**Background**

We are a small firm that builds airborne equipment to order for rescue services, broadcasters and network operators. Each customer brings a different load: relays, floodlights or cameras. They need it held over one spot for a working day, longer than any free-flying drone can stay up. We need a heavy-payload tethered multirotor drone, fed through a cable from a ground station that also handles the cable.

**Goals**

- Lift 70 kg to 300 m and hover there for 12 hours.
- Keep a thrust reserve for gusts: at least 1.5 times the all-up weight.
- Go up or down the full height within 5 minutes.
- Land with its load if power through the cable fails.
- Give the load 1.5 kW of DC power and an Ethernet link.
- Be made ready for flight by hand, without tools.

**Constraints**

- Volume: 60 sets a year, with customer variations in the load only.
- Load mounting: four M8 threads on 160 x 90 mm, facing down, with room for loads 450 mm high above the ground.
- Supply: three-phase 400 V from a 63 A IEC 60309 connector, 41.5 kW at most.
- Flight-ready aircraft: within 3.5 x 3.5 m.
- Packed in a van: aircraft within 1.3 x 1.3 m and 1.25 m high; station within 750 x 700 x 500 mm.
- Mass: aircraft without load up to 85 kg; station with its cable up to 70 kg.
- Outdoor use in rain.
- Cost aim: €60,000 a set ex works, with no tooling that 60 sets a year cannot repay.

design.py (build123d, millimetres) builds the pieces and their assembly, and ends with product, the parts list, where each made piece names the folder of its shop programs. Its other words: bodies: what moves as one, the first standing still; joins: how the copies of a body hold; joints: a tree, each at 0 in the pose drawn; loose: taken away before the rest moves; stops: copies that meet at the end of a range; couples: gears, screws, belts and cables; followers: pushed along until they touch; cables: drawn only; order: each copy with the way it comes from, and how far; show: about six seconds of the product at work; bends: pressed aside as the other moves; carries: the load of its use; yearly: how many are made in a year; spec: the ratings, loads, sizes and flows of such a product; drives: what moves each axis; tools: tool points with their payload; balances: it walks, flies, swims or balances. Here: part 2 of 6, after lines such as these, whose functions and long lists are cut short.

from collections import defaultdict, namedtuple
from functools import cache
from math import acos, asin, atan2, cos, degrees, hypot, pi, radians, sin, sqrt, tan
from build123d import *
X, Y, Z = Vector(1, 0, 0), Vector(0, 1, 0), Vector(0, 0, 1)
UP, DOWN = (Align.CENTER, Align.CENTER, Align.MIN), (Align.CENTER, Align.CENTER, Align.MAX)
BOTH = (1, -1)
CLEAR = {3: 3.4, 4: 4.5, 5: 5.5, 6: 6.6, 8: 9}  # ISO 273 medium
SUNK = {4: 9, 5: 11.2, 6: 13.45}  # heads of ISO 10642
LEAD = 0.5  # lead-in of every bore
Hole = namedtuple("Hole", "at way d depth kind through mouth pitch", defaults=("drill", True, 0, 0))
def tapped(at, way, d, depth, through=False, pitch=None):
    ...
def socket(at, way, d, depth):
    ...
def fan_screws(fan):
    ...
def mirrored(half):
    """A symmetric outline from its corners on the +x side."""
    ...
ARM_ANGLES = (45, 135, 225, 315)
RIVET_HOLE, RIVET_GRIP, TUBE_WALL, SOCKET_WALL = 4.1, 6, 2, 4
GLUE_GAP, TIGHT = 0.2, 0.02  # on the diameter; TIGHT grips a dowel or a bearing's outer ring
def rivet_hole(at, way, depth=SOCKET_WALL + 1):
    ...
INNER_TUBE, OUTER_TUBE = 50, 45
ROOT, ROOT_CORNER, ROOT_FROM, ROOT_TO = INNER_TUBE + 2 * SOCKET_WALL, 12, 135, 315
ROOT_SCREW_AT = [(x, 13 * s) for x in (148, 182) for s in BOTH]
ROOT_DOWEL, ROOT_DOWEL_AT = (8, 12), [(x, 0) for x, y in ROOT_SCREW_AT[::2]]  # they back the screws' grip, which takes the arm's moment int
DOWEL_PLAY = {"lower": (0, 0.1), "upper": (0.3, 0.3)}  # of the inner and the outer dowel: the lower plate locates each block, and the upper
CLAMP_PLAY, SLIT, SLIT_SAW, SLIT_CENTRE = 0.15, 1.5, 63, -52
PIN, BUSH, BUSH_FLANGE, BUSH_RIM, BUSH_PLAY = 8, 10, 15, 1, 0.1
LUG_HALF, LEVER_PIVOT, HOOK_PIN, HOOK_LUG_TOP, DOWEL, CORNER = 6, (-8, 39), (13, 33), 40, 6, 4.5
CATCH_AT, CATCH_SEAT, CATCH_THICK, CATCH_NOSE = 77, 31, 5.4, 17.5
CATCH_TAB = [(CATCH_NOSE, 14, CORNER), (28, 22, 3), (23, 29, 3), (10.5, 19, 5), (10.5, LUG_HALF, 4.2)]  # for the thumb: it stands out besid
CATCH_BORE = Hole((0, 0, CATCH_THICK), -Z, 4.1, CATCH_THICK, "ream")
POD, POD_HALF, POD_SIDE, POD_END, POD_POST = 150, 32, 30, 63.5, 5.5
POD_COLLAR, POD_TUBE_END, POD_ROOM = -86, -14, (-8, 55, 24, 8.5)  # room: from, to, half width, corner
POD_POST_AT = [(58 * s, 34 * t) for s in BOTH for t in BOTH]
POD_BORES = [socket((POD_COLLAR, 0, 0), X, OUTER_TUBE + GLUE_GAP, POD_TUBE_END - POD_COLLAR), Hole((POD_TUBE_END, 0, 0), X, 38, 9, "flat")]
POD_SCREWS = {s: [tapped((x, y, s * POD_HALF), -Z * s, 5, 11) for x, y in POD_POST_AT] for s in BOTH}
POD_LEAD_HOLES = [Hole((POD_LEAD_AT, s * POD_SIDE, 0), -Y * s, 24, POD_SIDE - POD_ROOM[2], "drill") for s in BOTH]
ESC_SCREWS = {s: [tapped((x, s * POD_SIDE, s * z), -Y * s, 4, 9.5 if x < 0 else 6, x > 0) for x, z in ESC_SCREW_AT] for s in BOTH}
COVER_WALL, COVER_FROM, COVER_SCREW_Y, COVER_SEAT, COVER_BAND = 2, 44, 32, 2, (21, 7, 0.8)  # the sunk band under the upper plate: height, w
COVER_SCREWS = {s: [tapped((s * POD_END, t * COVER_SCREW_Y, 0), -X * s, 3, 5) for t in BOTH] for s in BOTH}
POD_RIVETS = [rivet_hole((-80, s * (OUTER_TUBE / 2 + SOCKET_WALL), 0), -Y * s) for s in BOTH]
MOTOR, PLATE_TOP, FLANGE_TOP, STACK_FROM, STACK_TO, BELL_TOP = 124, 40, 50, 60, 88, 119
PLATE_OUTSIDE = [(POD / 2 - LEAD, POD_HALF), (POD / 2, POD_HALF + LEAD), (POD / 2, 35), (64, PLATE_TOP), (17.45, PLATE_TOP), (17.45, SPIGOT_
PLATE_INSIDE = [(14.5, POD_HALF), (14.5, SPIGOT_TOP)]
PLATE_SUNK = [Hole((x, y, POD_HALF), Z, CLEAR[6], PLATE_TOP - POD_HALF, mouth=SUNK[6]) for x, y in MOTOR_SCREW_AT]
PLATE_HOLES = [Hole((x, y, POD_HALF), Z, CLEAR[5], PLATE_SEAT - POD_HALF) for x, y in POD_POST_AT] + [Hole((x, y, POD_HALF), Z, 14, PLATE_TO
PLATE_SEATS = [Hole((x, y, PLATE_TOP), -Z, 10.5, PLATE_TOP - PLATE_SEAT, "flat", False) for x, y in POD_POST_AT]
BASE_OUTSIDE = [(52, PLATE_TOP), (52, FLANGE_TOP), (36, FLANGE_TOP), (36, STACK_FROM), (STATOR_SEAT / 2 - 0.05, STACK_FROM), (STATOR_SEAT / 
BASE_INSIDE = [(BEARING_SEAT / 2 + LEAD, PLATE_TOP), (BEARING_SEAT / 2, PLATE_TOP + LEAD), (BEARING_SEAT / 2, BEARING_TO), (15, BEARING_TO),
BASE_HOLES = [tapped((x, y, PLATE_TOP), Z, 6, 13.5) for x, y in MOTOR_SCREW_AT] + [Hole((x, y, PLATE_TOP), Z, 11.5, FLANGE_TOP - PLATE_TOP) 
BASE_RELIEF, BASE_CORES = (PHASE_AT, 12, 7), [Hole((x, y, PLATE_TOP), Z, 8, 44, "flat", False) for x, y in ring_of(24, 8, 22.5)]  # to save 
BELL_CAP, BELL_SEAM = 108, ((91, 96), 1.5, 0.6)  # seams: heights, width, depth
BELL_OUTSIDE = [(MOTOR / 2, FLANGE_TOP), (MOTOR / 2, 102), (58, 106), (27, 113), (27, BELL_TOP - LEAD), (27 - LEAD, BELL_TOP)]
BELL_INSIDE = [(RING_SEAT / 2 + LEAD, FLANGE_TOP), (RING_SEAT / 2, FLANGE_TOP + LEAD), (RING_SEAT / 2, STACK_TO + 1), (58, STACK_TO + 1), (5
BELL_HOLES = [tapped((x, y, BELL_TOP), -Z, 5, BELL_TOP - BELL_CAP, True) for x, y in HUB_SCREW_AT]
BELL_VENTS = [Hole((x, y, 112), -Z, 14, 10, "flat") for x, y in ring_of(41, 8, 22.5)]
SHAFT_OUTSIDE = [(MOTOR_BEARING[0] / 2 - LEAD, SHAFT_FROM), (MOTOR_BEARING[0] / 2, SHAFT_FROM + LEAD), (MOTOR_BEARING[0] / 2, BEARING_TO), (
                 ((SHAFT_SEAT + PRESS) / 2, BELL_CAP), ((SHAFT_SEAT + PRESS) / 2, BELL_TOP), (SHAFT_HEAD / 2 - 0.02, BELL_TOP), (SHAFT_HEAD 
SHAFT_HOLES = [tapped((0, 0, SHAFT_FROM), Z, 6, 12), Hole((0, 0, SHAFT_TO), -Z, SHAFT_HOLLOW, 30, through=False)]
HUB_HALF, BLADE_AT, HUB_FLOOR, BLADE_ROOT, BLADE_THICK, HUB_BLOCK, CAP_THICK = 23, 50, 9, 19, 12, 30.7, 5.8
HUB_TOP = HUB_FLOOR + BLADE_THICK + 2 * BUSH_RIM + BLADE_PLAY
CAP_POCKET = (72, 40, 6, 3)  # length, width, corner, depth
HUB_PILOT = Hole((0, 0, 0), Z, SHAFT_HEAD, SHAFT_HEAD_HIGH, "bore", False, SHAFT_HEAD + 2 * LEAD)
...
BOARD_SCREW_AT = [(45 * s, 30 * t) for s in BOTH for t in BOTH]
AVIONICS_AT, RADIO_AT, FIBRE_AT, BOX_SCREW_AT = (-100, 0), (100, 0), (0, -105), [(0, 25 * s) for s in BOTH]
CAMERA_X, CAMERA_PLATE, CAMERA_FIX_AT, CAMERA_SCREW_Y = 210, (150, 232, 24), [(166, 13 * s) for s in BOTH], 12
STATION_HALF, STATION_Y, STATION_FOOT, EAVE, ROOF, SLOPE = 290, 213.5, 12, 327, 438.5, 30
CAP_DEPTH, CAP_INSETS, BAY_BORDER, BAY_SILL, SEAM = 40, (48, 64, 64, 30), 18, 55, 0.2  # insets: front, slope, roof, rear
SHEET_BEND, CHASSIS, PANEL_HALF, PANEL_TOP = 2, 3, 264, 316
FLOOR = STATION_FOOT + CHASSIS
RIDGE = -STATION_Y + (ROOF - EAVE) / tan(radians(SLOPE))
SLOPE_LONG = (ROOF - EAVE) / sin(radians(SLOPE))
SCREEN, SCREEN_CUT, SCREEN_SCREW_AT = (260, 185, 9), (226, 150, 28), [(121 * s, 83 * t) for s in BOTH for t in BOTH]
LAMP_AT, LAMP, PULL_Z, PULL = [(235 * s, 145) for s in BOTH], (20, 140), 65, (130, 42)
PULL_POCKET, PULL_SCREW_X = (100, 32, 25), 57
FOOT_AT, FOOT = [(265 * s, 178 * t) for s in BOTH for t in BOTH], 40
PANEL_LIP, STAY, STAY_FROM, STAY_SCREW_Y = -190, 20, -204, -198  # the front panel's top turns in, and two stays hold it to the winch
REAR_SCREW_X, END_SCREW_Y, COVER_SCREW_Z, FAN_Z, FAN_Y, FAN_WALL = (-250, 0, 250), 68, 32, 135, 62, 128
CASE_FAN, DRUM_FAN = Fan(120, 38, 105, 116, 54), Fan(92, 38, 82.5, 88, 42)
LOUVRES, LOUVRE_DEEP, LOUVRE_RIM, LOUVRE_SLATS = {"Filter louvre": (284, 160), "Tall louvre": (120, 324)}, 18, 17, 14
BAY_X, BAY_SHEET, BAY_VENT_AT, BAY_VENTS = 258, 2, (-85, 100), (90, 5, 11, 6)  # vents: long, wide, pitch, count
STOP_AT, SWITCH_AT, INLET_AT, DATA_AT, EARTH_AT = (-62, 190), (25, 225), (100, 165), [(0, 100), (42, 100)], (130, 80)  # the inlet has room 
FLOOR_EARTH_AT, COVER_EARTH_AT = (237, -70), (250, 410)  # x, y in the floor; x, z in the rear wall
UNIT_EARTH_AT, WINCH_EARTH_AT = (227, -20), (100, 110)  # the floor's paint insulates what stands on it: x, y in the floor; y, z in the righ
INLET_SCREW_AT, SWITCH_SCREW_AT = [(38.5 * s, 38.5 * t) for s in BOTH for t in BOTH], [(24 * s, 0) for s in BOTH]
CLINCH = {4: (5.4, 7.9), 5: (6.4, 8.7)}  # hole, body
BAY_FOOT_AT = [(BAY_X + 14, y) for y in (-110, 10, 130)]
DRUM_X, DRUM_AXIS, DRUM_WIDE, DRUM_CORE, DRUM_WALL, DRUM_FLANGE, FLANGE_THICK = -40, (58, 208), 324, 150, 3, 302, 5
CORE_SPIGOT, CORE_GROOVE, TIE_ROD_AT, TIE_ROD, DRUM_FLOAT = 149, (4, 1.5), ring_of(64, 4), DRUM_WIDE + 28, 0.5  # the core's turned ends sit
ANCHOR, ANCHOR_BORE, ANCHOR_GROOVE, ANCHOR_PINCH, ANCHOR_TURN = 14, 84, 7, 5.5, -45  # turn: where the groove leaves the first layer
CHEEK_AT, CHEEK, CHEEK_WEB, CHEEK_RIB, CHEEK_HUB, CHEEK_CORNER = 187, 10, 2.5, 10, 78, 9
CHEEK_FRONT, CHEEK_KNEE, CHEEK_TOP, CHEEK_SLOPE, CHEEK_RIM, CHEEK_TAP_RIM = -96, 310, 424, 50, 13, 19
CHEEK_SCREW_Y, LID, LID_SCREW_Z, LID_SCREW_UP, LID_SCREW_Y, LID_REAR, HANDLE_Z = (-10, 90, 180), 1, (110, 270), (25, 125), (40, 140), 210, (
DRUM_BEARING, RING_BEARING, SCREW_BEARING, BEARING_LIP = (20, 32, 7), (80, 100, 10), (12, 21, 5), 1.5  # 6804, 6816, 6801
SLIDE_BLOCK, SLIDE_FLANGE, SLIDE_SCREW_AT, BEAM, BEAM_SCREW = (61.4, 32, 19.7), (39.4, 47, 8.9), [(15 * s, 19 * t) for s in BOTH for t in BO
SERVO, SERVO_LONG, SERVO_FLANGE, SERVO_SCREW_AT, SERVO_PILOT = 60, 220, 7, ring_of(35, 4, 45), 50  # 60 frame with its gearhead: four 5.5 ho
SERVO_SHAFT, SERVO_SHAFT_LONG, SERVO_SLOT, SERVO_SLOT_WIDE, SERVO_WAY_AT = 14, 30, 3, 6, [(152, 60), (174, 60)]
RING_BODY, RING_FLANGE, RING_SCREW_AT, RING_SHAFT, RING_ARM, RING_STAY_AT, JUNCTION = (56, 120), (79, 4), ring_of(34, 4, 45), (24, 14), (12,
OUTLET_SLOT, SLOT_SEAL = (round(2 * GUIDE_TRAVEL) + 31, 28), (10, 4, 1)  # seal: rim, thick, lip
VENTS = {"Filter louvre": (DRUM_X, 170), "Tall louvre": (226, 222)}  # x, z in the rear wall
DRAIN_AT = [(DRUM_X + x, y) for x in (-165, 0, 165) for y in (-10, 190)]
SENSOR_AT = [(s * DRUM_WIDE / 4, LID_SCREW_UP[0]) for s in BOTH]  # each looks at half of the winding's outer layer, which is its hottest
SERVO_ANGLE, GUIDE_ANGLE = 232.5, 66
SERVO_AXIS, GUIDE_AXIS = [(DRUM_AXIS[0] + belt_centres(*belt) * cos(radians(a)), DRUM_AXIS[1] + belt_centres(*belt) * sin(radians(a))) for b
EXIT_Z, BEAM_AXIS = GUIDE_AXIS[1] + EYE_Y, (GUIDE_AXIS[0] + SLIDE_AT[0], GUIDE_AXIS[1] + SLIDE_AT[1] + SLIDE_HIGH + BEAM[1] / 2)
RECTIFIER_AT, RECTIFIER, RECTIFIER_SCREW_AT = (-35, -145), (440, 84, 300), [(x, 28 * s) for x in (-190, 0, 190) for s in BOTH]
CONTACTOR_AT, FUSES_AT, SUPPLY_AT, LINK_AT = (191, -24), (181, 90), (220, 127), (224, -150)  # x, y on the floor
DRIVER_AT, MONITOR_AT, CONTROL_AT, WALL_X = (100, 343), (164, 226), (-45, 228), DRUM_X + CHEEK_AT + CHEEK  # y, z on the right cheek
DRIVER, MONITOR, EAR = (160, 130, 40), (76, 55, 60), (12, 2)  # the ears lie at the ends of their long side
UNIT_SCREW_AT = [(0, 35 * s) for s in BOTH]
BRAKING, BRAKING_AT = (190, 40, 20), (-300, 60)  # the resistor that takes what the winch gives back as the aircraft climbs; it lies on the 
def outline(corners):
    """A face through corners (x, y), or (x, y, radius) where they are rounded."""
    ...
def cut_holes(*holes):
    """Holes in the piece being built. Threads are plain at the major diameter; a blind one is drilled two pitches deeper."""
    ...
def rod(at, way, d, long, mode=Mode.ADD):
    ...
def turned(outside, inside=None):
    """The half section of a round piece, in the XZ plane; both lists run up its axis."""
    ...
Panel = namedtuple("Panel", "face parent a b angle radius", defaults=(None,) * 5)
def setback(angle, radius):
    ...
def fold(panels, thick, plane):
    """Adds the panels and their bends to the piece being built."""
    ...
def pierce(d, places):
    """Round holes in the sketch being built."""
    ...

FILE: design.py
def make_safety_catch():
    with BuildPart() as catch:
        with BuildSketch():
            add(outline([(-LUG_HALF, -LUG_HALF), (CATCH_NOSE, -LUG_HALF, 5), *CATCH_TAB, (-LUG_HALF, LUG_HALF, LUG_HALF)]))
        extrude(amount=CATCH_THICK)
        cut_holes(CATCH_BORE)
    return catch.part


PIN_HEAD, PIN_GROOVE = (12, 2.5), (6, 0.75)  # groove for DIN 6799 size 6


def pin_outside(grip):
    r, end = PIN / 2 - 0.01, -grip - 0.1 - PIN_GROOVE[1] - 2.5
    return [(r - LEAD, end), (r, end + LEAD), (r, 0), (PIN_HEAD[0] / 2, 0), (PIN_HEAD[0] / 2, PIN_HEAD[1] - LEAD), (PIN_HEAD[0] / 2 - LEAD, PIN_HEAD[1])]


def make_fold_pin(grip):
    with BuildPart() as pin:
        revolve(turned(pin_outside(grip)), Axis.Z)
        with BuildSketch(Plane.XY.offset(-grip - 0.1)):
            Circle(PIN)
            Circle(PIN_GROOVE[0] / 2, mode=Mode.SUBTRACT)
        extrude(amount=-PIN_GROOVE[1], mode=Mode.SUBTRACT)
    return pin.part


# ======== Pods and motors
def make_pod_bracket():
    wall, post_y = POD_END - 2 * POD_POST, POD_POST_AT[0][1] + POD_POST
    start, end, half, corner = POD_ROOM
    with BuildPart() as bracket:
        with BuildSketch():
            add(outline(mirrored([(wall, -POD_SIDE, BLEND - 2.5), (wall, -post_y, POD_POST), (POD_END, -post_y, POD_POST), (POD_END, post_y, POD_POST), (wall, post_y, POD_POST), (wall, POD_SIDE, BLEND - 2.5)])))
            with Locations(((start + end) / 2, 0)):
                RectangleRounded(end - start, 2 * half, corner, mode=Mode.SUBTRACT)
        extrude(amount=POD_HALF, both=True)
        rod((-POD_END, 0, 0), -X, OUTER_TUBE + 2 * SOCKET_WALL, -POD_COLLAR - POD_END)
        cut_holes(*POD_BORES, *POD_LEAD_HOLES, *POD_RIVETS, *[h for group in (POD_SCREWS, ESC_SCREWS, COVER_SCREWS) for s in BOTH for h in group[s]])
    return bracket.part


def make_pod_cover(collar):
    """The shell that closes an end of the pod; the inboard one lets the arm's collar through."""
    high = 2 * POD_HALF - 0.6
    with BuildPart() as cover:
        with BuildSketch():
            Circle(POD / 2)
            with BuildSketch(mode=Mode.SUBTRACT):
                Circle(POD / 2 - COVER_WALL)
                with Locations(*[(POD_END, s * COVER_SCREW_Y) for s in BOTH]):  # ribs for the screws
                    Rectangle(POD, 9, align=(Align.MIN, Align.CENTER), mode=Mode.SUBTRACT)
            with Locations((COVER_FROM, 0)):
                Rectangle(POD, 2 * POD, align=(Align.MAX, Align.CENTER), mode=Mode.SUBTRACT)
        extrude(amount=high / 2, both=True)
        with BuildSketch(Plane.XY.offset(COVER_BAND[0])):
            Circle(POD)
            Circle(POD / 2 - COVER_BAND[2], mode=Mode.SUBTRACT)
        extrude(amount=COVER_BAND[1], mode=Mode.SUBTRACT)
        for s in BOTH:
            cut_holes(Hole((POD_END, s * COVER_SCREW_Y, 0), X, CLEAR[3], 10), Hole((POD_END + COVER_SEAT, s * COVER_SCREW_Y, 0), X, 6.2, 10))
        if collar:
            rod((0, 0, 0), X, OUTER_TUBE + 2 * SOCKET_WALL + 0.6, POD, Mode.SUBTRACT)
    return cover.part


def make_motor_plate():
    with BuildPart() as plate:
        revolve(turned(PLATE_OUTSIDE, PLATE_INSIDE), Axis.Z)
        cut_holes(*PLATE_SUNK, *PLATE_HOLES, *PLATE_SEATS)
    return plate.part


def make_motor_base():
    with BuildPart() as base:
        revolve(turned(BASE_OUTSIDE, BASE_INSIDE), Axis.Z)
        radius, wide, deep = BASE_RELIEF
        add(Pos(0, 0, PLATE_TOP) * make_ring(2 * radius - wide, 2 * radius + wide, deep), mode=Mode.SUBTRACT)
        cut_holes(*BASE_HOLES, *BASE_CORES)
    return base.part


def make_motor_bell():
    heights, wide, deep = BELL_SEAM
    with BuildPart() as bell:
        revolve(turned(BELL_OUTSIDE, BELL_INSIDE), Axis.Z)
        with BuildSketch(*[Plane.XY.offset(z) for z in heights]):
            Circle(MOTOR)
            Circle(MOTOR / 2 - deep, mode=Mode.SUBTRACT)
        extrude(amount=wide, mode=Mode.SUBTRACT)
        cut_holes(*BELL_HOLES, *BELL_VENTS)
    return bell.part


def make_motor_shaft():
    with BuildPart() as shaft:
        revolve(turned(SHAFT_OUTSIDE), Axis.Z)
        cut_holes(*SHAFT_HOLES)
    return shaft.part


def make_ring(bore, outside, long):
    with BuildPart() as ring:
        Cylinder(outside / 2, long, align=UP)
        Cylinder(bore / 2, long, align=UP, mode=Mode.SUBTRACT)
    return ring.part


def make_prop_hub():
    with BuildPart() as hub:
        with BuildSketch():
            SlotCenterToCenter(2 * BLADE_AT, 2 * HUB_HALF)
        extrude(amount=HUB_FLOOR)
        Box(2 * HUB_BLOCK, 2 * HUB_HALF, HUB_TOP, align=UP)  # its ends stop the folded blades
        cut_holes(HUB_PILOT, *HUB_PIVOTS, *HUB_BOLTS, *HUB_HOLES)
    return hub.part


def make_hub_cap():
    with BuildPart() as cap:
        with BuildSketch():
            SlotCenterToCenter(2 * BLADE_AT, 2 * HUB_HALF)
        extrude(amount=CAP_THICK)
        with BuildSketch(Plane.XY.offset(CAP_THICK)):
            RectangleRounded(*CAP_POCKET[:3])
        extrude(amount=-CAP_POCKET[3], mode=Mode.SUBTRACT)
        cut_holes(*CAP_PIVOTS, *CAP_SEATS, *CAP_HOLES)
    return cap.part


def make_blade_bush():
    with BuildPart() as bush:
        revolve(turned(BLADE_BUSH), Axis.Z)
        cut_holes(Hole((0, 0, BUSH_RIM), -Z, BLADE_BUSH_BORE, BUSH_RIM + BLADE_BUSH_DEEP, "ream"))
    return bush.part


# ======== Legs
def leg_bar(reach=LEG_Y, pad=0, ear=False):
    """Plan of a bar that joins the two leg tubes: collars, a web out to reach, a pad for the hinge, ears for the latches."""
    with BuildSketch() as bar:
        with Locations((0, LEG_Y), (0, -LEG_Y)):
            Circle(COLLAR)
        Rectangle(2 * WEB_HALF, 2 * reach)
        if pad:
            Rectangle(BARREL - LEG_PIN_X, 2 * pad, align=(Align.MAX, Align.CENTER))
        if ear:
            with Locations(*[((COLLAR - WEB_HALF - 1) / 2, s * (reach + LEG_Y + 5) / 2) for s in BOTH]):
                Rectangle(COLLAR + WEB_HALF - 1, reach - LEG_Y - 5)
        inside = [v for v in bar.vertices() if abs(abs(v.X) - WEB_HALF) < 1e-6 and abs(v.Y) < reach - 1]
        fillet(inside, CORNER)
    return bar.sketch


def round_barrel(half_width, side):
    """The rounded ridge along the leg's pin, on the given side of the fold."""
    ridge = [(LEG_PIN_X - BARREL, 0), (LEG_PIN_X + BARREL, 0), (LEG_PIN_X + BARREL, side * BARREL, BARREL_ROUND), (LEG_PIN_X - BARREL, side * BARREL, BARREL_ROUND)]
    extrude(Plane.XZ * outline(ridge), amount=half_width, both=True)


def make_leg_brace(hand):
    back, roof, corner = BARREL_POCKET
    span, gap = LEG_Y - 2 * COLLAR + 6, BARREL_HALF + BUSH_RIM + BUSH_PLAY
    with BuildPart() as brace:
        extrude(leg_bar(pad=EAR_HALF), amount=BAR)
        extrude(Plane.XY.offset(UPPER_BAR[0]) * leg_bar(LATCH_PIVOT[0] + LATCH_BAR), amount=UPPER_BAR[1] - UPPER_BAR[0])
        with BuildSketch(Plane.YZ):  # the diagonal
            flank = [(-span - 10, UPPER_BAR[0] + 1), (-span - 10, UPPER_BAR[0]), (-span - 2, UPPER_BAR[0], CORNER), (span - DIAGONAL - 6, BAR, CORNER), (span - 50, BAR), (span - 50, BAR - 1)]
            add(outline([(hand * c[0], *c[1:]) for c in [*flank, *[(-c[0], BAR + UPPER_BAR[0] - c[1], *c[2:]) for c in flank]]]))
        extrude(amount=WEB_HALF, both=True)
        round_barrel(EAR_HALF, -1)
        with BuildSketch(Plane.XY.offset(roof)):
            add(outline([(2 * LEG_PIN_X, -gap), (back, -gap, corner), (back, gap, corner), (2 * LEG_PIN_X, gap)]))
        extrude(amount=-3 * BARREL, mode=Mode.SUBTRACT)
        cut_holes(*BRACE_BORES, *BRACE_PIVOTS, *BRACE_BOLTS, *BRACE_RIVETS, BRACE_PIN)
    return brace.part


def make_leg_knuckle():
    with BuildPart() as knuckle:
        extrude(leg_bar(LATCH_EAR, BARREL_HALF, True), amount=-BAR)
        with Locations((0, LEG_Y, 0), (0, -LEG_Y, 0)):
            Cylinder(COLLAR, KNUCKLE_LONG, align=DOWN)
        round_barrel(BARREL_HALF, 1)
        cut_holes(*KNEE_BORES, *KNEE_RIVETS, *KNEE_DETENTS, KNEE_PIN)
    return knuckle.part

def make_leg_latch():
    """Drawn flat: x along the skid, y up the leg. Its hook bears under the knuckle's ear, straight below the pivot and close to the spine, so that the leg's pull neither turns nor bends it."""
    (at, high), inner, (ramp, tip, drop), (notch, deep) = LATCH_PIVOT, LATCH_EAR + 0.1, LATCH_RAMP, DETENT_NOTCH
    with BuildPart() as latch:
        with BuildSketch():
            add(outline([(at - LATCH_BAR, high + LATCH_BAR, LATCH_BAR), (at - LATCH_BAR, high - LATCH_BAR, LATCH_BAR), (inner, high - LATCH_BAR, notch), (inner, -BAR), (ramp, -BAR), (tip, -BAR - drop, 1),
                         (tip, -BAR - LATCH_BAR - 1, 3), (LATCH_OUT, -BAR - LATCH_BAR - 1, 4), (LATCH_OUT, high + LATCH_BAR, 4)]))
            pierce(2 * notch, [(inner, -BAR), (DETENT_AT[1], notch - deep - BAR)])  # clears the ear's edge; takes the ball
        extrude(amount=LATCH_THICK)
        cut_holes(LATCH_BORE)
    return latch.part


def tee_way(tee):
    return Vector(sin(radians(tee.lean)), 0, cos(radians(tee.lean)))


def tee_bores(tee):
    return [Hole((tee.end, 0, 0), -X, LEG_BORE, tee.end - tee.start, "bore", True, LEG_BORE + 2 * LEAD), socket(tee_way(tee) * (tee.floor + TEE_SOCKET), -tee_way(tee), LEG_BORE, TEE_SOCKET)]


def tee_rivets(tee):
    return [rivet_hole(at + Y * COLLAR, -Y) for at in (Vector(), tee_way(tee) * (tee.floor + TEE_SOCKET / 2))]


def tee_outline(tee, past=0):
    """Side view of a tee, with its three ends carried on by past."""
    way, crotch, shift = tee_way(tee), COLLAR * tan(radians(tee.lean)), COLLAR / cos(radians(tee.lean))
    mouth = [way * (tee.floor + TEE_SOCKET + past) + Vector(way.Z, 0, -way.X) * s * COLLAR for s in BOTH]
    return [(tee.start - past, -COLLAR), (tee.end + past, -COLLAR), (tee.end + past, COLLAR), (crotch + shift, COLLAR, TEE_BLEND), *[(p.X, p.Z) for p in mouth], (crotch - shift, COLLAR, TEE_BLEND), (tee.start - past, COLLAR)]


def make_tee(tee):
    with BuildPart() as piece:
        with BuildSketch(Plane.XZ):
            add(outline(tee_outline(tee)))
        extrude(amount=COLLAR, both=True)
        ends = [e for e in piece.edges() if abs(e.length - 2 * COLLAR) < 1e-6]
        fillet([e for e in piece.edges() if e not in ends], TEE_ROUND)
        cut_holes(*tee_bores(tee), *tee_rivets(tee))
    return piece.part


def make_leg_socket():
    with BuildPart() as footing:
        Cylinder(COLLAR, FOOTING_NECK, align=UP)
        with BuildSketch(Plane.XY.offset(FOOTING_NECK)):
            RectangleRounded(2 * COLLAR + 1, 2 * FOOTING_HALF, 8)
        extrude(amount=FOOTING_HIGH)
        split(bisect_by=Plane((0, 0, FOOTING_HIGH), z_dir=FOOTING_SCREWS[0].way))
        cut_holes(FOOTING_BORE, FOOTING_WAY, *FOOTING_SCREWS, FOOTING_RIVET)
    return footing.part


RADAR_PINCH = Hole((7, -COLLAR - 5, 0), -X, CLEAR[4], 14)
RADAR_SCREWS = [Hole((s * RADAR_SCREW_X, RADAR_PAD - 4, 0), Y, CLEAR[3], 4) for s in BOTH]


def make_radar_clamp():
    with BuildPart() as clamp:
        with BuildSketch():
            Circle(COLLAR)
            add(outline(mirrored([(12, 8), (12, RADAR_PAD - 4, 2), (RADAR_SIZE[0] / 2, RADAR_PAD - 4), (RADAR_SIZE[0] / 2, RADAR_PAD)])))
            add(outline(mirrored([(7, -COLLAR - 11, 2), (7, -8)])))
            Circle(LEG_TUBE / 2 + CLAMP_PLAY, mode=Mode.SUBTRACT)
            Rectangle(2, 2 * COLLAR, align=(Align.CENTER, Align.MAX), mode=Mode.SUBTRACT)
        extrude(amount=18, both=True)
        cut_holes(RADAR_PINCH, *RADAR_SCREWS, Hole((0, RADAR_PAD, 0), -Y, 8, 10))
    return clamp.part


# ======== Cradle, housing and centre
def make_payload_rail():
    under = RAIL_TOP - RAIL_BAR
    with BuildPart() as rail:
        with BuildSketch(Plane.YZ):
            add(outline(mirrored([(LEG_Y - 20, under, BLEND), (LEG_Y - 20, -11, 12), (LEG_Y - 11, -20, BLEND), (LEG_Y - 11, RAIL_LUG, 4), (LEG_Y + 11, RAIL_LUG, 4), (LEG_Y + 11, -20, BLEND), (LEG_Y + 20, -11, 12),
                                  (LEG_Y + 20, under, BLEND), (RAIL_HALF, under, 3), (RAIL_HALF, RAIL_TOP, 3)])))
            with Locations((LEG_Y, 0), (-LEG_Y, 0)):
                Rectangle(RAIL_SLIT, -RAIL_LUG, align=(Align.CENTER, Align.MAX), mode=Mode.SUBTRACT)
        extrude(amount=RAIL_THICK / 2, both=True)
        cut_holes(*RAIL_BORES, *RAIL_TAPS, *RAIL_PINCH, *RAIL_PINCH_TAPS)
    return rail.part


MODULE_AT = [Pos(HOUSING_X + s * MODULE_X, 0) for s in BOTH]
TRAY_SUNK = [Hole((s * RAIL_X, t * TRAY_SCREW_Y, TRAY), -Z, CLEAR[5], TRAY, mouth=SUNK[5]) for s in BOTH for t in BOTH]


def shifted(places, to):
    return [(to[0] + x, to[1] + y) for x, y in places]


MODULE_SCREW_AT = [p for at in MODULE_AT for p in shifted([(0, MODULE_FOOT_Y * s) for s in BOTH], tuple(at.position))]
TRAY_PINS = [Hole((x, y, TRAY), -Z, BATTERY_GUIDE[0] - TIGHT, TRAY, "ream") for x, y in shifted(BATTERY_PIN_AT, (BATTERY_X, 0))]


def tray_face():
    with BuildSketch() as face:
        RectangleRounded(*TRAY_SIZE)
        pierce(CLEAR[5], [*MODULE_SCREW_AT, *shifted(BATTERY_SCREW_AT, (BATTERY_X, 0))])
        pierce(CLEAR[8], [EYE_AT])
        pierce(20.3, [HV_AT, PAYLOAD_POWER_AT])
        pierce(16.2, [PAYLOAD_DATA_AT])
        for start, end in TRAY_INLETS:
            with Locations(((start + end) / 2, sum(TRAY_INLET_Y) / 2)):
                RectangleRounded(end - start, TRAY_INLET_Y[1] - TRAY_INLET_Y[0], 6, mode=Mode.SUBTRACT)
        for x, y, wide, long in TRAY_WINDOWS:
            with Locations((x, y)):
                RectangleRounded(wide, long, 6, mode=Mode.SUBTRACT)
    return face.sketch


def make_tray():
    with BuildPart() as tray:
        extrude(tray_face(), amount=TRAY)
        cut_holes(*TRAY_SUNK, *TRAY_PINS)
    return tray.part


def housing_panels(outlet):
    half, leg = HOUSING_HALF[0] - SHEET - HOUSING_ROUND, HOUSING_HALF[1] - SHEET - HOUSING_ROUND - 0.25
    with BuildSketch() as end:
        Rectangle(2 * half, HOUSING_HIGH)
        if outlet:
            with GridLocations(0, OUTLET_SLOTS[2], 1, OUTLET_SLOTS[3]):
                SlotOverall(*OUTLET_SLOTS[:2], mode=Mode.SUBTRACT)
        else:
            with Locations((INLET_WINDOW[0], 0)):
                RectangleRounded(*INLET_WINDOW[1:], 4, mode=Mode.SUBTRACT)
            with Locations(INLET_EYE[:2]):
                SlotOverall(*INLET_EYE[2:], mode=Mode.SUBTRACT)
    with BuildSketch() as side:
        Rectangle(HOUSING_HIGH, leg, align=(Align.CENTER, Align.MIN))
        pierce(CLEAR[4], [(z - HOUSING_HIGH / 2, HOUSING_HALF[1] - SHEET - HOUSING_ROUND - MODULE_SIDE_Y) for z in MODULE_SIDE_Z])
    top = HOUSING_HIGH / 2
    return [Panel(end.sketch), Panel(side.sketch, 0, (half, top), (half, -top), 90, HOUSING_ROUND), Panel(side.sketch, 0, (-half, -top), (-half, top), 90, HOUSING_ROUND)]


HOUSING_PLANE = Plane((0, -HOUSING_HALF[1], HOUSING_HIGH / 2), x_dir=-X, z_dir=Y)


def make_housing_half(outlet):
    with BuildPart() as half:
        fold(housing_panels(outlet), SHEET, HOUSING_PLANE)
    return half.part


def make_converter_hood():
    (long, wide), neck = HOUSING_HALF, HOOD_ROWS[-1]

    def ring(row, wall, lift=0):
        return Pos(0, 0, row[0] + lift) * RectangleRounded(2 * (long - row[1] - wall), 2 * (wide - row[2] - wall), HOUSING_ROUND + SHEET - row[1] * 0.6 - wall).face()

    outer = [ring(row, 0) for row in HOOD_ROWS]
    inner = [ring(row, HOOD_WALL * (1 + 0.25 * k), HOOD_FLOOR if k == 0 else -0.3 * k) for k, row in enumerate(HOOD_ROWS[:-1])] + [ring(neck, HOOD_WALL + 2, -1.5)]
    throat = ring(neck, HOOD_WALL + 2, -3)
    with BuildPart() as hood:
        loft(outer)
        extrude(outer[-1], amount=HOOD_HIGH - neck[0], dir=Z)
        loft(inner, mode=Mode.SUBTRACT)
        extrude(throat, amount=HOOD_HIGH, dir=Z, mode=Mode.SUBTRACT)
        with BuildSketch():
            RectangleRounded(126, 130, 12)
            with GridLocations(2 * MODULE_X, 2 * MODULE_TOP_Y, 2, 2):
                Circle(CLEAR[4] / 2)
            with Locations(*HOOD_WAY_AT):
                Circle(HOOD_WAY / 2)
        extrude(amount=HOOD_FLOOR + 1, mode=Mode.SUBTRACT)
    return hood.part


def turned_by(places, angle):
    return [(x * cos(radians(angle)) - y * sin(radians(angle)), x * sin(radians(angle)) + y * cos(radians(angle))) for x, y in places]


DECK_SCREW_AT = [p for angle in ARM_ANGLES for p in turned_by(ROOT_SCREW_AT, angle)]
DECK_DOWELS = {deck: [Hole((x, y, z), way, ROOT_DOWEL[0] + play, DECK, "bore", True, ROOT_DOWEL[0] + play + 2 * LEAD) for angle in ARM_ANGLES for (x, y), play in zip(turned_by(ROOT_DOWEL_AT, angle), DOWEL_PLAY[deck])]
               for deck, z, way in (("lower", DECK, -Z), ("upper", 0, Z))}
LEG_SCREW_AT = [(s * leg_x(DECK_UNDER), t * LEG_Y + u * FOOTING_SCREW_Y) for s in BOTH for t in BOTH for u in BOTH]
RADAR_WAY, RADAR_WAY_AT = 10, [(s * leg_x(DECK_UNDER), s * LEG_Y) for s in BOTH]
POWER_WAY, POWER_WAY_AT, EDGE_GROMMET = (130, 44, 12), [(20, 70 * s) for s in BOTH], (1, 3, 1.5)  # for the converter's and the battery's leads; grommet: wall, lip, lip's height
BUS_POST_AT = [(s * BUS_POST_X, t * BUS_Y) for t in BOTH for s in BOTH]
AVIONICS_SCREW_AT = shifted(turned_by(BOARD_SCREW_AT, 90), AVIONICS_AT)
BOX_AT = [*shifted(BOX_SCREW_AT, RADIO_AT), *shifted(turned_by(BOX_SCREW_AT, 90), FIBRE_AT)]
CHANGEOVER_SCREW_AT, POWER_SCREW_AT = shifted(turned_by(UNIT_SCREW_AT, 90), CHANGEOVER_AT), shifted(turned_by(BOX_SCREW_AT, 90), POWER_MODULE_AT)


def octagon(long, wide, corner, radius=16):
    return outline(mirrored([(corner - wide, -wide, radius), (long, long - corner, radius), (long, corner - long, radius), (corner - wide, wide, radius)]))


def lower_deck_face():
    with BuildSketch() as face:
        add(octagon(*LOWER_DECK))
        pierce(CLEAR[6], [*DECK_SCREW_AT, *LEG_SCREW_AT, *BUS_POST_AT, *AERIAL_AT])
        pierce(CLEAR[4], [*BLOCK_AT, *CAMERA_FIX_AT, *CHANGEOVER_SCREW_AT])
        pierce(CLEAR[5], shifted(DOCK_SCREW_AT, DOCK_AT))
        pierce(CLEAR[3], POWER_SCREW_AT)
        pierce(16.2, [KILL_AT])
        pierce(RADAR_WAY, RADAR_WAY_AT)
        with Locations(*POWER_WAY_AT):
            RectangleRounded(*POWER_WAY, mode=Mode.SUBTRACT)
        with Locations((-118, 0), (135, 0)):
            RectangleRounded(34, 64, 12, mode=Mode.SUBTRACT)
    return face.sketch


def make_edge_grommet():
    wall, lip, high = EDGE_GROMMET
    with BuildPart() as grommet:
        for beyond, amount in ((lip, high), (-0.05, -DECK)):
            with BuildSketch():
                RectangleRounded(POWER_WAY[0] + 2 * beyond, POWER_WAY[1] + 2 * beyond, POWER_WAY[2] + beyond)
                RectangleRounded(POWER_WAY[0] - 2 * wall, POWER_WAY[1] - 2 * wall, POWER_WAY[2] - wall, mode=Mode.SUBTRACT)
            extrude(amount=amount)
    return grommet.part


def upper_deck_face():
    with BuildSketch() as face:
        add(octagon(*UPPER_DECK))
        pierce(CLEAR[6], DECK_SCREW_AT)
        pierce(CLEAR[3], [*DAMPER_AT, *AVIONICS_SCREW_AT, *BOX_AT])
        pierce(CLEAR[8], [MAST_AT])
        with Locations((0, 62), (0, -56)):
            RectangleRounded(110, 30, 12, mode=Mode.SUBTRACT)
        with Locations((0, 118)):
            RectangleRounded(110, 44, 12, mode=Mode.SUBTRACT)
    return face.sketch


def camera_plate_face():
    start, end, half = CAMERA_PLATE
    with BuildSketch() as face:
        add(outline([(start, -half, 5), (end, -half, 20), (end, half, 20), (start, half, 5)]))
        pierce(CLEAR[3], [(CAMERA_X, s * CAMERA_SCREW_Y) for s in BOTH])
    return face.sketch


CAMERA_TAPS = [tapped((x, y, DECK), -Z, 4, DECK, True) for x, y in CAMERA_FIX_AT]


def busbar_face():
    with BuildSketch() as face:
        RectangleRounded(*BUS_SIZE[:2], 4)
        pierce(CLEAR[6], [(s * BUS_POST_X, 0) for s in BOTH])
    return face.sketch


BUS_TAPS = [tapped((x, 0, BUS_SIZE[2]), -Z, 6, BUS_SIZE[2], True) for x in BUS_STUDS]


def make_plate(face, thick, holes=()):
    with BuildPart() as plate:
        extrude(face, amount=thick)
        cut_holes(*holes)
    return plate.part


def make_lower_deck():
    return make_plate(lower_deck_face(), DECK, DECK_DOWELS["lower"])


def make_upper_deck():
    return make_plate(upper_deck_face(), DECK, DECK_DOWELS["upper"])


def make_camera_plate():
    return make_plate(camera_plate_face(), DECK, CAMERA_TAPS)


def make_busbar():
    return make_plate(busbar_face(), BUS_SIZE[2], BUS_TAPS)


def make_bus_barrier():
    with BuildPart() as barrier:
        with BuildSketch():
            RectangleRounded(*BARRIER[:2], 6)
            pierce(CLEAR[6], BUS_POST_AT)
        extrude(amount=BARRIER[2])
        Box(BARRIER[0], *BARRIER_WALL, align=UP)
        fillet(barrier.edges().filter_by(Axis.Y).group_by(Axis.Z)[-1], 6)
    return barrier.part


def canopy_body(inset, below):
    """The canopy's plain form, drawn in by inset all over and carried on below its rim."""
    (long, wide, corner), (top_x, top_z), foot = CANOPY, CANOPY_TOP, inset - below * tan(radians(CANOPY_DRAFT))
    with BuildPart() as body:
        with BuildSketch(Plane.XY.offset(CANOPY_SKIRT - below)):
            add(octagon(long - foot, wide - foot, long + wide - corner - foot * sqrt(2), CANOPY_ROUND - foot))
        extrude(amount=top_z - CANOPY_SKIRT + below + 2 * CANOPY_STEP, taper=CANOPY_DRAFT)
        with Locations((top_x, 0, top_z - CANOPY_DOME)):
            Sphere(CANOPY_DOME - inset, rotation=(0, 90, 0), mode=Mode.INTERSECT)
        fillet(body.faces().filter_by(GeomType.SPHERE).edges(), CANOPY_SHOULDER - inset)
    return body.part.solid()


@cache
def canopy_form(wall, below=0):
    """The canopy as a solid, less wall: it steps down twice toward the nose, which keeps a raised panel."""
    lean, far, (panel_half, panel_top) = tan(radians(CANOPY_DRAFT)), 2 * CANOPY[0], NOSE_PANEL
    rear, front = [Plane((crease - wall, 0, 0), z_dir=(1, 0, lean)) for crease in CANOPY_CREASES]
    panel = outline(mirrored([(panel_half - wall + far * lean, -far), (panel_half - wall - panel_top * lean, panel_top - wall, 16 - wall)]))
    nose = extrude(Plane.YZ.offset(CANOPY[0] - 40) * panel, amount=far, mode=Mode.PRIVATE)
    back, middle, low = [canopy_body(wall + step * CANOPY_STEP, below) for step in (-1, 0, 1)]
    parts = [back.split(rear, Keep.BOTTOM), middle.split(rear, Keep.TOP).split(front, Keep.BOTTOM), low.split(front, Keep.TOP) - nose, middle & nose]
    return parts[0].fuse(*parts[1:], glue=True)


CANOPY_NOTCH = (ROOT + 2, ROOT / 2 + 1, ROOT_CORNER)  # width, top, corner
CANOPY_MAST = Hole((*MAST_AT, 90), -Z, MAST + 2, 45, "flat")


def ridges(solid, above):
    """The sharp outside edges of a solid, above a height."""
    normals = defaultdict(list)
    for face in solid.faces():
        for edge in face.edges():
            normals[edge].append(face.normal_at(edge @ 0.5))
    return [edge for edge, (a, *b) in normals.items() if b and a.dot(b[0]) < 0.6 and (edge @ 0.5).Z > above and not solid.is_inside(edge @ 0.5 + (a - b[0]) * 0.3)]


def make_canopy():
    with BuildPart() as canopy:
        add(canopy_form(0))
        fillet(ridges(canopy.part.solid(), CANOPY_SKIRT + 1), CANOPY_WALL)
        add(canopy_form(CANOPY_WALL), mode=Mode.SUBTRACT)
        with BuildSketch(*[Plane.YZ.rotated((0, 0, angle)) for angle in ARM_ANGLES[:2]]):
            with Locations((0, CANOPY_NOTCH[1])):
                RectangleRounded(CANOPY_NOTCH[0], 2 * ROOT, CANOPY_NOTCH[2], align=(Align.CENTER, Align.MAX))
        extrude(amount=2 * CANOPY[0], both=True, mode=Mode.SUBTRACT)
        cut_holes(CANOPY_MAST)
    return canopy.part


def block_reach(x):
    """From a canopy block's screw to the canopy's inside, at the lower plate."""
    skirt = (-ROOT / 2 - CANOPY_SKIRT) * tan(radians(CANOPY_DRAFT))
    return CANOPY[1] - CANOPY_WALL - skirt - BLOCK_AT[0][1] + (CANOPY_STEP if x < CANOPY_CREASES[0] else 0) - 0.1


def make_canopy_block(x):
    wide, deep, high = BLOCK_SIZE
    with BuildPart() as piece:
        with BuildSketch(Plane.YZ):
            add(outline([(-deep / 2, 0), (block_reach(x), 0), (block_reach(x) - high * tan(radians(CANOPY_DRAFT)), high), (block_reach(x) - 5, high), (-deep / 2, 12)]))
        extrude(amount=wide / 2, both=True)
        cut_holes(Hole((0, 0, 0), Z, 5, 10))  # for a heat-set insert M4
    return piece.part


MAST_OUTSIDE = [(3.3, -MAST_STUD), (4, 0.7 - MAST_STUD), (4, 0), (MAST / 2, 0), (MAST / 2, MAST_LONG - LEAD), (MAST / 2 - LEAD, MAST_LONG)]
MAST_TAP = tapped((0, 0, MAST_LONG), -Z, 8, 10, pitch=SOCKET_PITCH)


def make_antenna_mast():
    with BuildPart() as mast:
        revolve(turned(MAST_OUTSIDE), Axis.Z)
        cut_holes(Hole((0, 0, MAST_LONG), -Z, MAST_BORE, MAST_LONG + MAST_STUD), MAST_TAP)
    return mast.part


def make_board():
    with BuildPart() as board:
        with BuildSketch():
            Rectangle(*BOARD_SIZE)
            pierce(3.2, BOARD_SCREW_AT)
        extrude(amount=BOARD)
    return board.part


# ======== Ground station
def louvre_screws(name):
    return [(s * (LOUVRES[name][0] / 2 - 6), t * (LOUVRES[name][1] / 2 - 10)) for s in BOTH for t in BOTH]


def louvre_cut(name, at):
    with BuildSketch() as cut:
        with Locations(at):
            RectangleRounded(*[size - 2 * LOUVRE_RIM for size in LOUVRES[name]], 4)
            with Locations(*louvre_screws(name)):
                Circle(CLEAR[4] / 2)
    return cut.sketch


CHEEK_X = {s: DRUM_X + s * (CHEEK_AT + CHEEK / 2) for s in BOTH}


def hood_panels():
    """The cover's middle: roof, slope, the strips beside the front panel, and the rear wall. The roof's y runs toward the front."""
    half, square, ridge, eave = STATION_HALF, setback(90, SHEET_BEND), setback(SLOPE, SHEET_BEND), setback(90 - SLOPE, SHEET_BEND)
    front, rear, slope_long = -RIDGE - ridge, square - STATION_Y, SLOPE_LONG - ridge - eave
    with BuildSketch() as slope:
        Rectangle(2 * half, slope_long, align=(Align.CENTER, Align.MIN))
        with Locations((0, SLOPE_LONG / 2 - ridge)):
            RectangleRounded(SCREEN_CUT[0] + 1, SCREEN_CUT[1] + 1, 2, mode=Mode.SUBTRACT)
        pierce(CLEAR[3], shifted(SCREEN_SCREW_AT, (0, SLOPE_LONG / 2 - ridge)))
    down, band = EAVE - eave - STATION_FOOT, EAVE - eave - PANEL_TOP - 1
    strips = outline(mirrored([(half, 0), (half, down), (PANEL_HALF + 1, down), (PANEL_HALF + 1, band, 1)]))

    def on_rear(x, z):
        return -x, ROOF - square - z

    with BuildSketch() as back:
        Rectangle(2 * half, ROOF - square - STATION_FOOT, align=(Align.CENTER, Align.MIN))
        with Locations(on_rear(DRUM_X, EXIT_Z)):
            SlotOverall(*OUTLET_SLOT, mode=Mode.SUBTRACT)
        pierce(CLEAR[4], [on_rear(x, COVER_SCREW_Z) for x in REAR_SCREW_X])
        pierce(CLEAR[6], [on_rear(*COVER_EARTH_AT), *[on_rear(x, z) for x in CHEEK_X.values() for z in HANDLE_Z]])
        for name, at in VENTS.items():
            add(louvre_cut(name, on_rear(*at)), mode=Mode.SUBTRACT)
    return [Panel(outline(mirrored([(half, rear), (half, front)]))), Panel(slope.sketch, 0, (-half, front), (half, front), SLOPE, SHEET_BEND),
            Panel(strips, 1, (-half, slope_long), (half, slope_long), 90 - SLOPE, SHEET_BEND), Panel(back.sketch, 0, (half, rear), (-half, rear), 90, SHEET_BEND)]


HOOD_PLANE = Plane((0, 0, ROOF + SHEET), x_dir=X, z_dir=-Z)


def make_station_hood():
    with BuildPart() as hood:
        fold(hood_panels(), SHEET, HOOD_PLANE)
    return hood.part


def station_section(insets, bottom=STATION_FOOT):
    """Corners (y, z) of the cover's section from the front foot to the rear one, each face drawn in by its inset."""
    front, roof, rear = insets[0] - STATION_Y, ROOF - insets[2], STATION_Y - insets[3]
    eave = EAVE - insets[1] / cos(radians(SLOPE)) + insets[0] * tan(radians(SLOPE))
    return [Vector(front, bottom), Vector(front, eave), Vector(front + (roof - eave) / tan(radians(SLOPE)), roof), Vector(rear, roof), Vector(rear, bottom)]


def cap_panels(side):
    """An end of the cover (side 1 holds the bay): a flat face with four flanges that run out to the hood."""
    depth, relief = CAP_DEPTH, 2
    angles = [degrees(atan2(depth, inset)) for inset in CAP_INSETS]
    backs = [setback(angle, SHEET_BEND) for angle in angles]

    def seen(points):
        return [Vector(-side * p.X, p.Y) for p in points]

    outer, inner, flat = seen(station_section((0,) * 4)), seen(station_section(CAP_INSETS)), seen(station_section([i + b for i, b in zip(CAP_INSETS, backs)]))
    with BuildSketch() as face:
        add(outline([(p.X, p.Y) for p in flat]))
        if side > 0:
            add(outline([(p.X, p.Y, 3) for p in seen(station_section([i + BAY_BORDER for i in CAP_INSETS], BAY_SILL))]), mode=Mode.SUBTRACT)
        else:
            pierce(CLEAR[4], [(s * END_SCREW_Y, COVER_SCREW_Z) for s in BOTH])
            add(louvre_cut("Filter louvre", (0, FAN_Z)), mode=Mode.SUBTRACT)
    panels = [Panel(face.sketch)]
    for k, (inset, angle, back) in enumerate(zip(CAP_INSETS, angles, backs)):
        i, j = (k + 1, k) if side > 0 else (k, k + 1)
        way, slant = (flat[j] - flat[i]).normalized(), hypot(inset, depth)
        a, b = flat[i] + way * (relief if 0 < i < 4 else 0), flat[j] - way * (relief if 0 < j < 4 else 0)
        corners = []
        for end, sign in ((i, 1), (j, -1)):
            near, far = [(p[end] - (a + b) / 2).dot(way) + sign * (SEAM if 0 < end < 4 else 0) for p in (inner, outer)]
            corners.append([(near + (far - near) * back / slant, 0), (far, slant - back)])
        panels.append(Panel(outline([corners[0][0], corners[1][0], corners[1][1], corners[0][1]]), 0, (a.X, a.Y), (b.X, b.Y), angle, SHEET_BEND))
    return panels


def cap_plane(side):
    return Plane((side * (STATION_HALF + CAP_DEPTH + SHEET), 0, 0), x_dir=-Y * side, z_dir=-X * side)


def make_end_cap(side):
    with BuildPart() as cap:
        fold(cap_panels(side), SHEET, cap_plane(side))
    return cap.part


def ear_places(size):
    return [(s * (size[0] + EAR[0]) / 2, 0) for s in BOTH]


CHASSIS_FRONT, CHASSIS_REAR, CHASSIS_END = -STATION_Y - SHEET, STATION_Y - SEAM, SEAM - STATION_HALF - CAP_DEPTH  # outer faces of its three flanges
CHEEK_SCREW_AT = [(x, y) for x in CHEEK_X.values() for y in CHEEK_SCREW_Y]
FLOOR_UNITS = {"Contactor": CONTACTOR_AT, "Branch fuses": FUSES_AT, "24 V supply": SUPPLY_AT}
FLOOR_UNIT_SCREW_AT = [p for at in FLOOR_UNITS.values() for p in shifted(UNIT_SCREW_AT, at)]
BRAKING_SCREW_AT = shifted(turned_by(ear_places(BRAKING), 90), BRAKING_AT)
FAN_SUNK = [Hole((CHASSIS_END, y, z), X, CLEAR[4], CHASSIS, mouth=SUNK[4]) for s in BOTH for y, z in shifted(fan_screws(CASE_FAN), (s * FAN_Y, FAN_Z))]


def chassis_panels():
    bend = 2 * CHASSIS
    front, rear, end, rise, lip, post = CHASSIS_FRONT + bend, CHASSIS_REAR - bend, CHASSIS_END + bend, STATION_FOOT + bend, STATION_HALF - 10, FAN_WALL
    nose = [CAP_INSETS[0] + 2 - STATION_Y, STATION_Y - CAP_INSETS[3] - 2]
    edge, relief = STATION_Y - 1, 2
    with BuildSketch() as base:  # beside its flanges, the floor runs on to the cover
        add(outline(mirrored([(PANEL_HALF + relief, front), (PANEL_HALF + relief, -edge), (STATION_HALF, -edge), (-CHASSIS_END - 1, nose[0]), (-CHASSIS_END - 1, nose[1]), (STATION_HALF, edge), (lip + relief, edge), (lip + relief, rear)])))
        with Locations((end, 0)):
            Rectangle(2 * bend, 2 * (post + relief), align=(Align.MAX, Align.CENTER), mode=Mode.SUBTRACT)
        pierce(CLEAR[5], [*CHEEK_SCREW_AT, *BAY_FOOT_AT, *shifted(RECTIFIER_SCREW_AT, RECTIFIER_AT)])
        pierce(CLEAR[4], FLOOR_UNIT_SCREW_AT)
        pierce(CLEAR[3], shifted(BOX_SCREW_AT, LINK_AT))
        pierce(8, DRAIN_AT)
        pierce(CLINCH[5][0], FOOT_AT)
        pierce(CLINCH[4][0], BRAKING_SCREW_AT)
        pierce(CLEAR[6], [FLOOR_EARTH_AT, UNIT_EARTH_AT])
    top = PANEL_TOP - bend - rise
    with BuildSketch() as top_lip:
        add(outline(mirrored([(PANEL_HALF, 0), (PANEL_HALF, PANEL_LIP - front, 4)])))
        pierce(CLINCH[4][0], [(-x, STAY_SCREW_Y - front) for x in CHEEK_X.values()])
    with BuildSketch() as panel:
        add(outline(mirrored([(PANEL_HALF, 0), (PANEL_HALF, top)])))
        with Locations(*[(x, z - rise) for x, z in LAMP_AT]):
            RectangleRounded(LAMP[0] - 3.8, LAMP[1] - 3.8, 2, mode=Mode.SUBTRACT)
        with Locations((0, PULL_Z - rise)):
            SlotOverall(PULL_POCKET[0] + 0.2, PULL_POCKET[1] + 0.2, mode=Mode.SUBTRACT)
        pierce(CLINCH[4][0], [(s * PULL_SCREW_X, PULL_Z - rise) for s in BOTH])
    with BuildSketch() as fan_wall:
        add(outline(mirrored([(post, 0), (post, FAN_Z + CASE_FAN.size / 2 + 6 - rise, 8)])))
        pierce(CASE_FAN.bore, [(s * FAN_Y, FAN_Z - rise) for s in BOTH])
        pierce(CLINCH[4][0], [(s * END_SCREW_Y, COVER_SCREW_Z - rise) for s in BOTH])
    with BuildSketch() as rear_lip:
        add(outline(mirrored([(lip, 0), (lip, 26, 4)])))
        pierce(CLINCH[4][0], [(x, COVER_SCREW_Z - rise) for x in REAR_SCREW_X])
    return [Panel(base.sketch), Panel(rear_lip.sketch, 0, (-lip, rear), (lip, rear), 90, CHASSIS),
            Panel(fan_wall.sketch, 0, (end, -post), (end, post), 90, CHASSIS), Panel(panel.sketch, 0, (PANEL_HALF, front), (-PANEL_HALF, front), 90, CHASSIS),
            Panel(top_lip.sketch, 3, (-PANEL_HALF, top), (PANEL_HALF, top), 90, CHASSIS)]


CHASSIS_PLANE = Plane.XY.offset(STATION_FOOT)


def make_chassis():
    with BuildPart() as chassis:
        fold(chassis_panels(), CHASSIS, CHASSIS_PLANE)
        cut_holes(*FAN_SUNK)
    return chassis.part

def bay_panels():
    """The recessed panel, seen from outside; its walls reach to the cover, and its foot turns out with them."""
    sill, relief = FLOOR + BAY_SHEET + SHEET_BEND, 3
    corners = station_section([i + BAY_BORDER - 4 for i in CAP_INSETS], sill)
    deep = STATION_HALF + CAP_DEPTH - 1 - BAY_X - SHEET_BEND
    with BuildSketch() as face:
        add(outline([(p.X, p.Y) for p in corners]))
        pierce(22.3, [STOP_AT])  # 22 mm control hole
        pierce(12, [SWITCH_AT])
        pierce(CLEAR[4], shifted(SWITCH_SCREW_AT, SWITCH_AT))
        pierce(72, [INLET_AT])  # IEC 60309 panel inlet, 63 A
        pierce(CLINCH[4][0], shifted(INLET_SCREW_AT, INLET_AT))
        pierce(16.2, DATA_AT)
        pierce(CLEAR[6], [EARTH_AT])
        with Locations(BAY_VENT_AT):
            with GridLocations(0, BAY_VENTS[2], 1, BAY_VENTS[3]):
                SlotOverall(*BAY_VENTS[:2], mode=Mode.SUBTRACT)
    panels = [Panel(face.sketch)]
    for a, b in zip(corners, corners[1:]):
        a, b = a + (b - a).normalized() * relief, b - (b - a).normalized() * relief
        panels.append(Panel(outline(mirrored([((b - a).length / 2, 0), ((b - a).length / 2, deep, 2)])), 0, (a.X, a.Y), (b.X, b.Y), 90, SHEET_BEND))
    a, b = corners[-1] - X * relief, corners[0] + X * relief
    with BuildSketch() as foot:
        add(outline(mirrored([((b - a).length / 2, 0), ((b - a).length / 2, 22, 4)])))
        pierce(CLINCH[5][0], [((a.X + b.X) / 2 - y, x - BAY_X - SHEET_BEND) for x, y in BAY_FOOT_AT])
    return [*panels, Panel(foot.sketch, 0, (a.X, a.Y), (b.X, b.Y), 90, SHEET_BEND)]


BAY_PLANE = Plane.YZ.offset(BAY_X - BAY_SHEET)


def make_bay_panel():
    with BuildPart() as bay:
        fold(bay_panels(), BAY_SHEET, BAY_PLANE)
    return bay.part


CHEEK_RIDGE = CHEEK_FRONT + (CHEEK_TOP - CHEEK_KNEE) / tan(radians(CHEEK_SLOPE))
LID_SLOPE = Pos(DRUM_X, CHEEK_FRONT, CHEEK_KNEE) * Rot(CHEEK_SLOPE, 0, 0)  # on the cheeks' slanting edges: y up them, z outward
FLOOR_SEAL = (5, 3, 1)  # wide, high, squeeze


def winch_cover_panels():
    """Shuts the wet room above and in front: top, slope and wall. The top's y runs toward the front."""
    half, ridge, knee = CHEEK_AT + CHEEK, setback(CHEEK_SLOPE, SHEET_BEND), setback(90 - CHEEK_SLOPE, SHEET_BEND)
    front, slope_end, edges = -CHEEK_RIDGE - ridge, (CHEEK_TOP - CHEEK_KNEE) / sin(radians(CHEEK_SLOPE)) - ridge, [s * (CHEEK_AT + CHEEK / 2) for s in BOTH]
    with BuildSketch() as top:
        add(outline(mirrored([(half, -LID_REAR, 3), (half, front)])))
        pierce(CLEAR[4], [(x, -y) for x in edges for y in LID_SCREW_Y])
    with BuildSketch() as slope:
        Rectangle(2 * half, slope_end - knee, align=(Align.CENTER, Align.MIN))
        pierce(CLEAR[4], [(x, slope_end - up) for x in edges for up in LID_SCREW_UP])
        pierce(16.2, [(x, slope_end - up) for x, up in SENSOR_AT])
    with BuildSketch() as wall:
        Rectangle(2 * half, CHEEK_KNEE - knee - FLOOR - FLOOR_SEAL[1] + FLOOR_SEAL[2], align=(Align.CENTER, Align.MIN))
        pierce(CLEAR[4], [(x, CHEEK_KNEE - knee - z) for x in edges for z in LID_SCREW_Z])
    return [Panel(top.sketch), Panel(slope.sketch, 0, (-half, front), (half, front), CHEEK_SLOPE, SHEET_BEND),
            Panel(wall.sketch, 1, (-half, slope_end - knee), (half, slope_end - knee), 90 - CHEEK_SLOPE, SHEET_BEND)]


WINCH_COVER_PLANE = Plane((DRUM_X, 0, CHEEK_TOP + LID), x_dir=X, z_dir=-Z)


def make_winch_cover():
    with BuildPart() as cover:
        fold(winch_cover_panels(), LID, WINCH_COVER_PLANE)
    return cover.part


def stay_panels():
    """Lies on the front panel's lip, and turns up onto the winch cover's slope."""
    lean, rise, back = radians(CHEEK_SLOPE), PANEL_TOP - CHEEK_KNEE, setback(CHEEK_SLOPE, 2 * CHASSIS)
    bend, screw = CHEEK_FRONT + rise / tan(lean) - LID / sin(lean) - back, LID_SCREW_UP[0] - rise / sin(lean) + LID / tan(lean) - back
    with BuildSketch() as strap:
        add(outline(mirrored([(STAY / 2, STAY_FROM, 4), (STAY / 2, bend)])))
        pierce(CLEAR[4], [(0, STAY_SCREW_Y)])
    with BuildSketch() as tab:
        add(outline(mirrored([(STAY / 2, 0), (STAY / 2, screw + 8, 4)])))
        pierce(CLEAR[4], [(0, screw)])
    return [Panel(strap.sketch), Panel(tab.sketch, 0, (-STAY / 2, bend), (STAY / 2, bend), CHEEK_SLOPE, CHASSIS)]


def make_front_stay():
    with BuildPart() as stay:
        fold(stay_panels(), CHASSIS, Plane.XY)
    return stay.part


QUARTERS = [(s, t) for s in BOTH for t in BOTH]


def cheek_face(side):
    """A winch cheek, flat: the station's y and z. Side -1 carries the servo motor and lets the drum's air in; side 1 carries the slip ring."""
    (y, z), sill = DRUM_AXIS, COVER_SCREW_Z + 15
    with BuildSketch() as face:
        add(outline([(CHEEK_FRONT, FLOOR), (204, FLOOR), (204, sill, 3), (CHASSIS_REAR, sill), (CHASSIS_REAR, CHEEK_TOP), (CHEEK_RIDGE, CHEEK_TOP, 3), (CHEEK_FRONT, CHEEK_KNEE, 3)]))
        pierce((DRUM_BEARING if side < 0 else RING_BEARING)[1] - 4, [DRUM_AXIS])
        pierce(SCREW_BEARING[1] - 3, [GUIDE_AXIS])
        if side < 0:
            with Locations(SERVO_AXIS):
                SlotCenterToCenter(SERVO_SLOT, SERVO_PILOT + 0.6, rotation=SERVO_ANGLE, mode=Mode.SUBTRACT)
            for s, t in QUARTERS:
                add(outline([(y + s * u, z + t * v, 4) for u, v in ((5, 29), (29, 5), (64, 5), (5, 64))]), mode=Mode.SUBTRACT)
    return face.sketch


def cheek_pockets(side):
    """Four pockets between a cross of ribs; the rim keeps the depth of its screws."""
    (y, z), rib, rim = DRUM_AXIS, CHEEK_RIB / 2, CHEEK_RIM
    front, rear, low, top = CHEEK_FRONT + rim, round(CHASSIS_REAR) - CHEEK_TAP_RIM, FLOOR + CHEEK_TAP_RIM, CHEEK_TOP - rim
    (servo_y, servo_z), (screw_y, screw_z) = [round(c + SERVO / 2 + 6) for c in SERVO_AXIS], [round(c - SCREW_BEARING[1]) for c in GUIDE_AXIS]
    outer = {(-1, -1): [(front, servo_z), (servo_y, servo_z), (servo_y, low)] if side < 0 else [(front, low)], (1, -1): [(rear, low)],
             (-1, 1): [(front, CHEEK_KNEE - setback(90 - CHEEK_SLOPE, rim)), (CHEEK_RIDGE + setback(CHEEK_SLOPE, rim), top)], (1, 1): [(rear, screw_z), (screw_y, screw_z), (screw_y, top)]}
    return [outline([(*corner, CHEEK_CORNER) for corner in [(y + s * rib, z + t * CHEEK_HUB), (y + s * CHEEK_HUB, z + t * rib), (corners[0][0], z + t * rib), *corners, (y + s * rib, corners[-1][1])]])
            for (s, t), corners in outer.items()]


WALL_UNITS = {"Servo driver": (DRIVER, DRIVER_AT, 0), "Insulation monitor": (MONITOR, MONITOR_AT, 90)}
WALL_SCREW_AT = [p for size, at, turn in WALL_UNITS.values() for p in shifted(turned_by(ear_places(size), turn), at)]
CONTROL_SCREW_AT = shifted(turned_by(BOARD_SCREW_AT, 90), CONTROL_AT)
BEAM_SCREW_AT = shifted([(s * BEAM_SCREW, 0) for s in BOTH], BEAM_AXIS)
RING_SEAT_DEEP = CHEEK - BEARING_LIP


def cheek_holes(side):
    """Seats and pockets open toward the drum: in the face at z = CHEEK of the left cheek, at z = 0 of the right one."""
    z, way, drum_seat = (CHEEK, -Z, DRUM_BEARING[1:]) if side < 0 else (0, Z, (RING_BEARING[1], RING_SEAT_DEEP))
    holes = [socket((*axis, z), way, outside - TIGHT, deep) for axis, (outside, deep) in ((DRUM_AXIS, drum_seat), (GUIDE_AXIS, SCREW_BEARING[1:]))]
    holes += [Hole((x, y, z), way, CLEAR[6], CHEEK) for x, y in BEAM_SCREW_AT]
    in_web = ((CLINCH[4][0], WALL_SCREW_AT), (CLEAR[3], CONTROL_SCREW_AT), (RADAR_WAY, SERVO_WAY_AT), (CLEAR[6], [WINCH_EARTH_AT])) if side > 0 else ()
    return holes + [Hole((x, y, CHEEK - CHEEK_WEB), Z, d, CHEEK_WEB) for d, places in in_web for x, y in places]


def cheek_taps(side):
    """In the edges: for the floor, the handle and the winch cover. In the right cheek's dry face: for the slip ring's stays."""
    middle, up = CHEEK / 2, X.rotate(Axis.Z, CHEEK_SLOPE)
    return [*[tapped((y, FLOOR, middle), Y, 5, 13) for y in CHEEK_SCREW_Y], *[tapped((CHASSIS_REAR, z, middle), -X, 6, 14) for z in HANDLE_Z],
            *[tapped((CHEEK_FRONT, z, middle), X, 4, 9) for z in LID_SCREW_Z], *[tapped((y, CHEEK_TOP, middle), -Y, 4, 9) for y in LID_SCREW_Y],
            *[tapped(Vector(CHEEK_FRONT, CHEEK_KNEE, middle) + up * along, up.cross(Z), 4, 9) for along in LID_SCREW_UP],
            *[tapped((x, y, CHEEK), -Z, 3, 6) for x, y in shifted(RING_STAY_AT, DRUM_AXIS) if side > 0]]


def make_winch_cheek(side):
    with BuildPart() as cheek:
        extrude(cheek_face(side), amount=CHEEK)
        with BuildSketch(Plane.XY.offset(CHEEK_WEB if side < 0 else 0)):
            add(cheek_pockets(side))
        extrude(amount=CHEEK - CHEEK_WEB, mode=Mode.SUBTRACT)
        if side < 0:  # slots, to tighten the belt
            with BuildSketch():
                with Locations(*shifted(SERVO_SCREW_AT, SERVO_AXIS)):
                    SlotCenterToCenter(SERVO_SLOT, SERVO_SLOT_WIDE, rotation=SERVO_ANGLE)
            extrude(amount=CHEEK, mode=Mode.SUBTRACT)
        cut_holes(*cheek_holes(side), *cheek_taps(side))
    return cheek.part


def core_hole(angle, z, d):
    way = X.rotate(Axis.Z, angle)
    return Hole(way * DRUM_CORE / 2 + Z * z, -way, d, DRUM_WALL + 1)


CORE_END, NOTCH_FROM = DRUM_WIDE / 2 + CORE_GROOVE[1], DRUM_WIDE / 2 - ANCHOR_GROOVE - 0.3
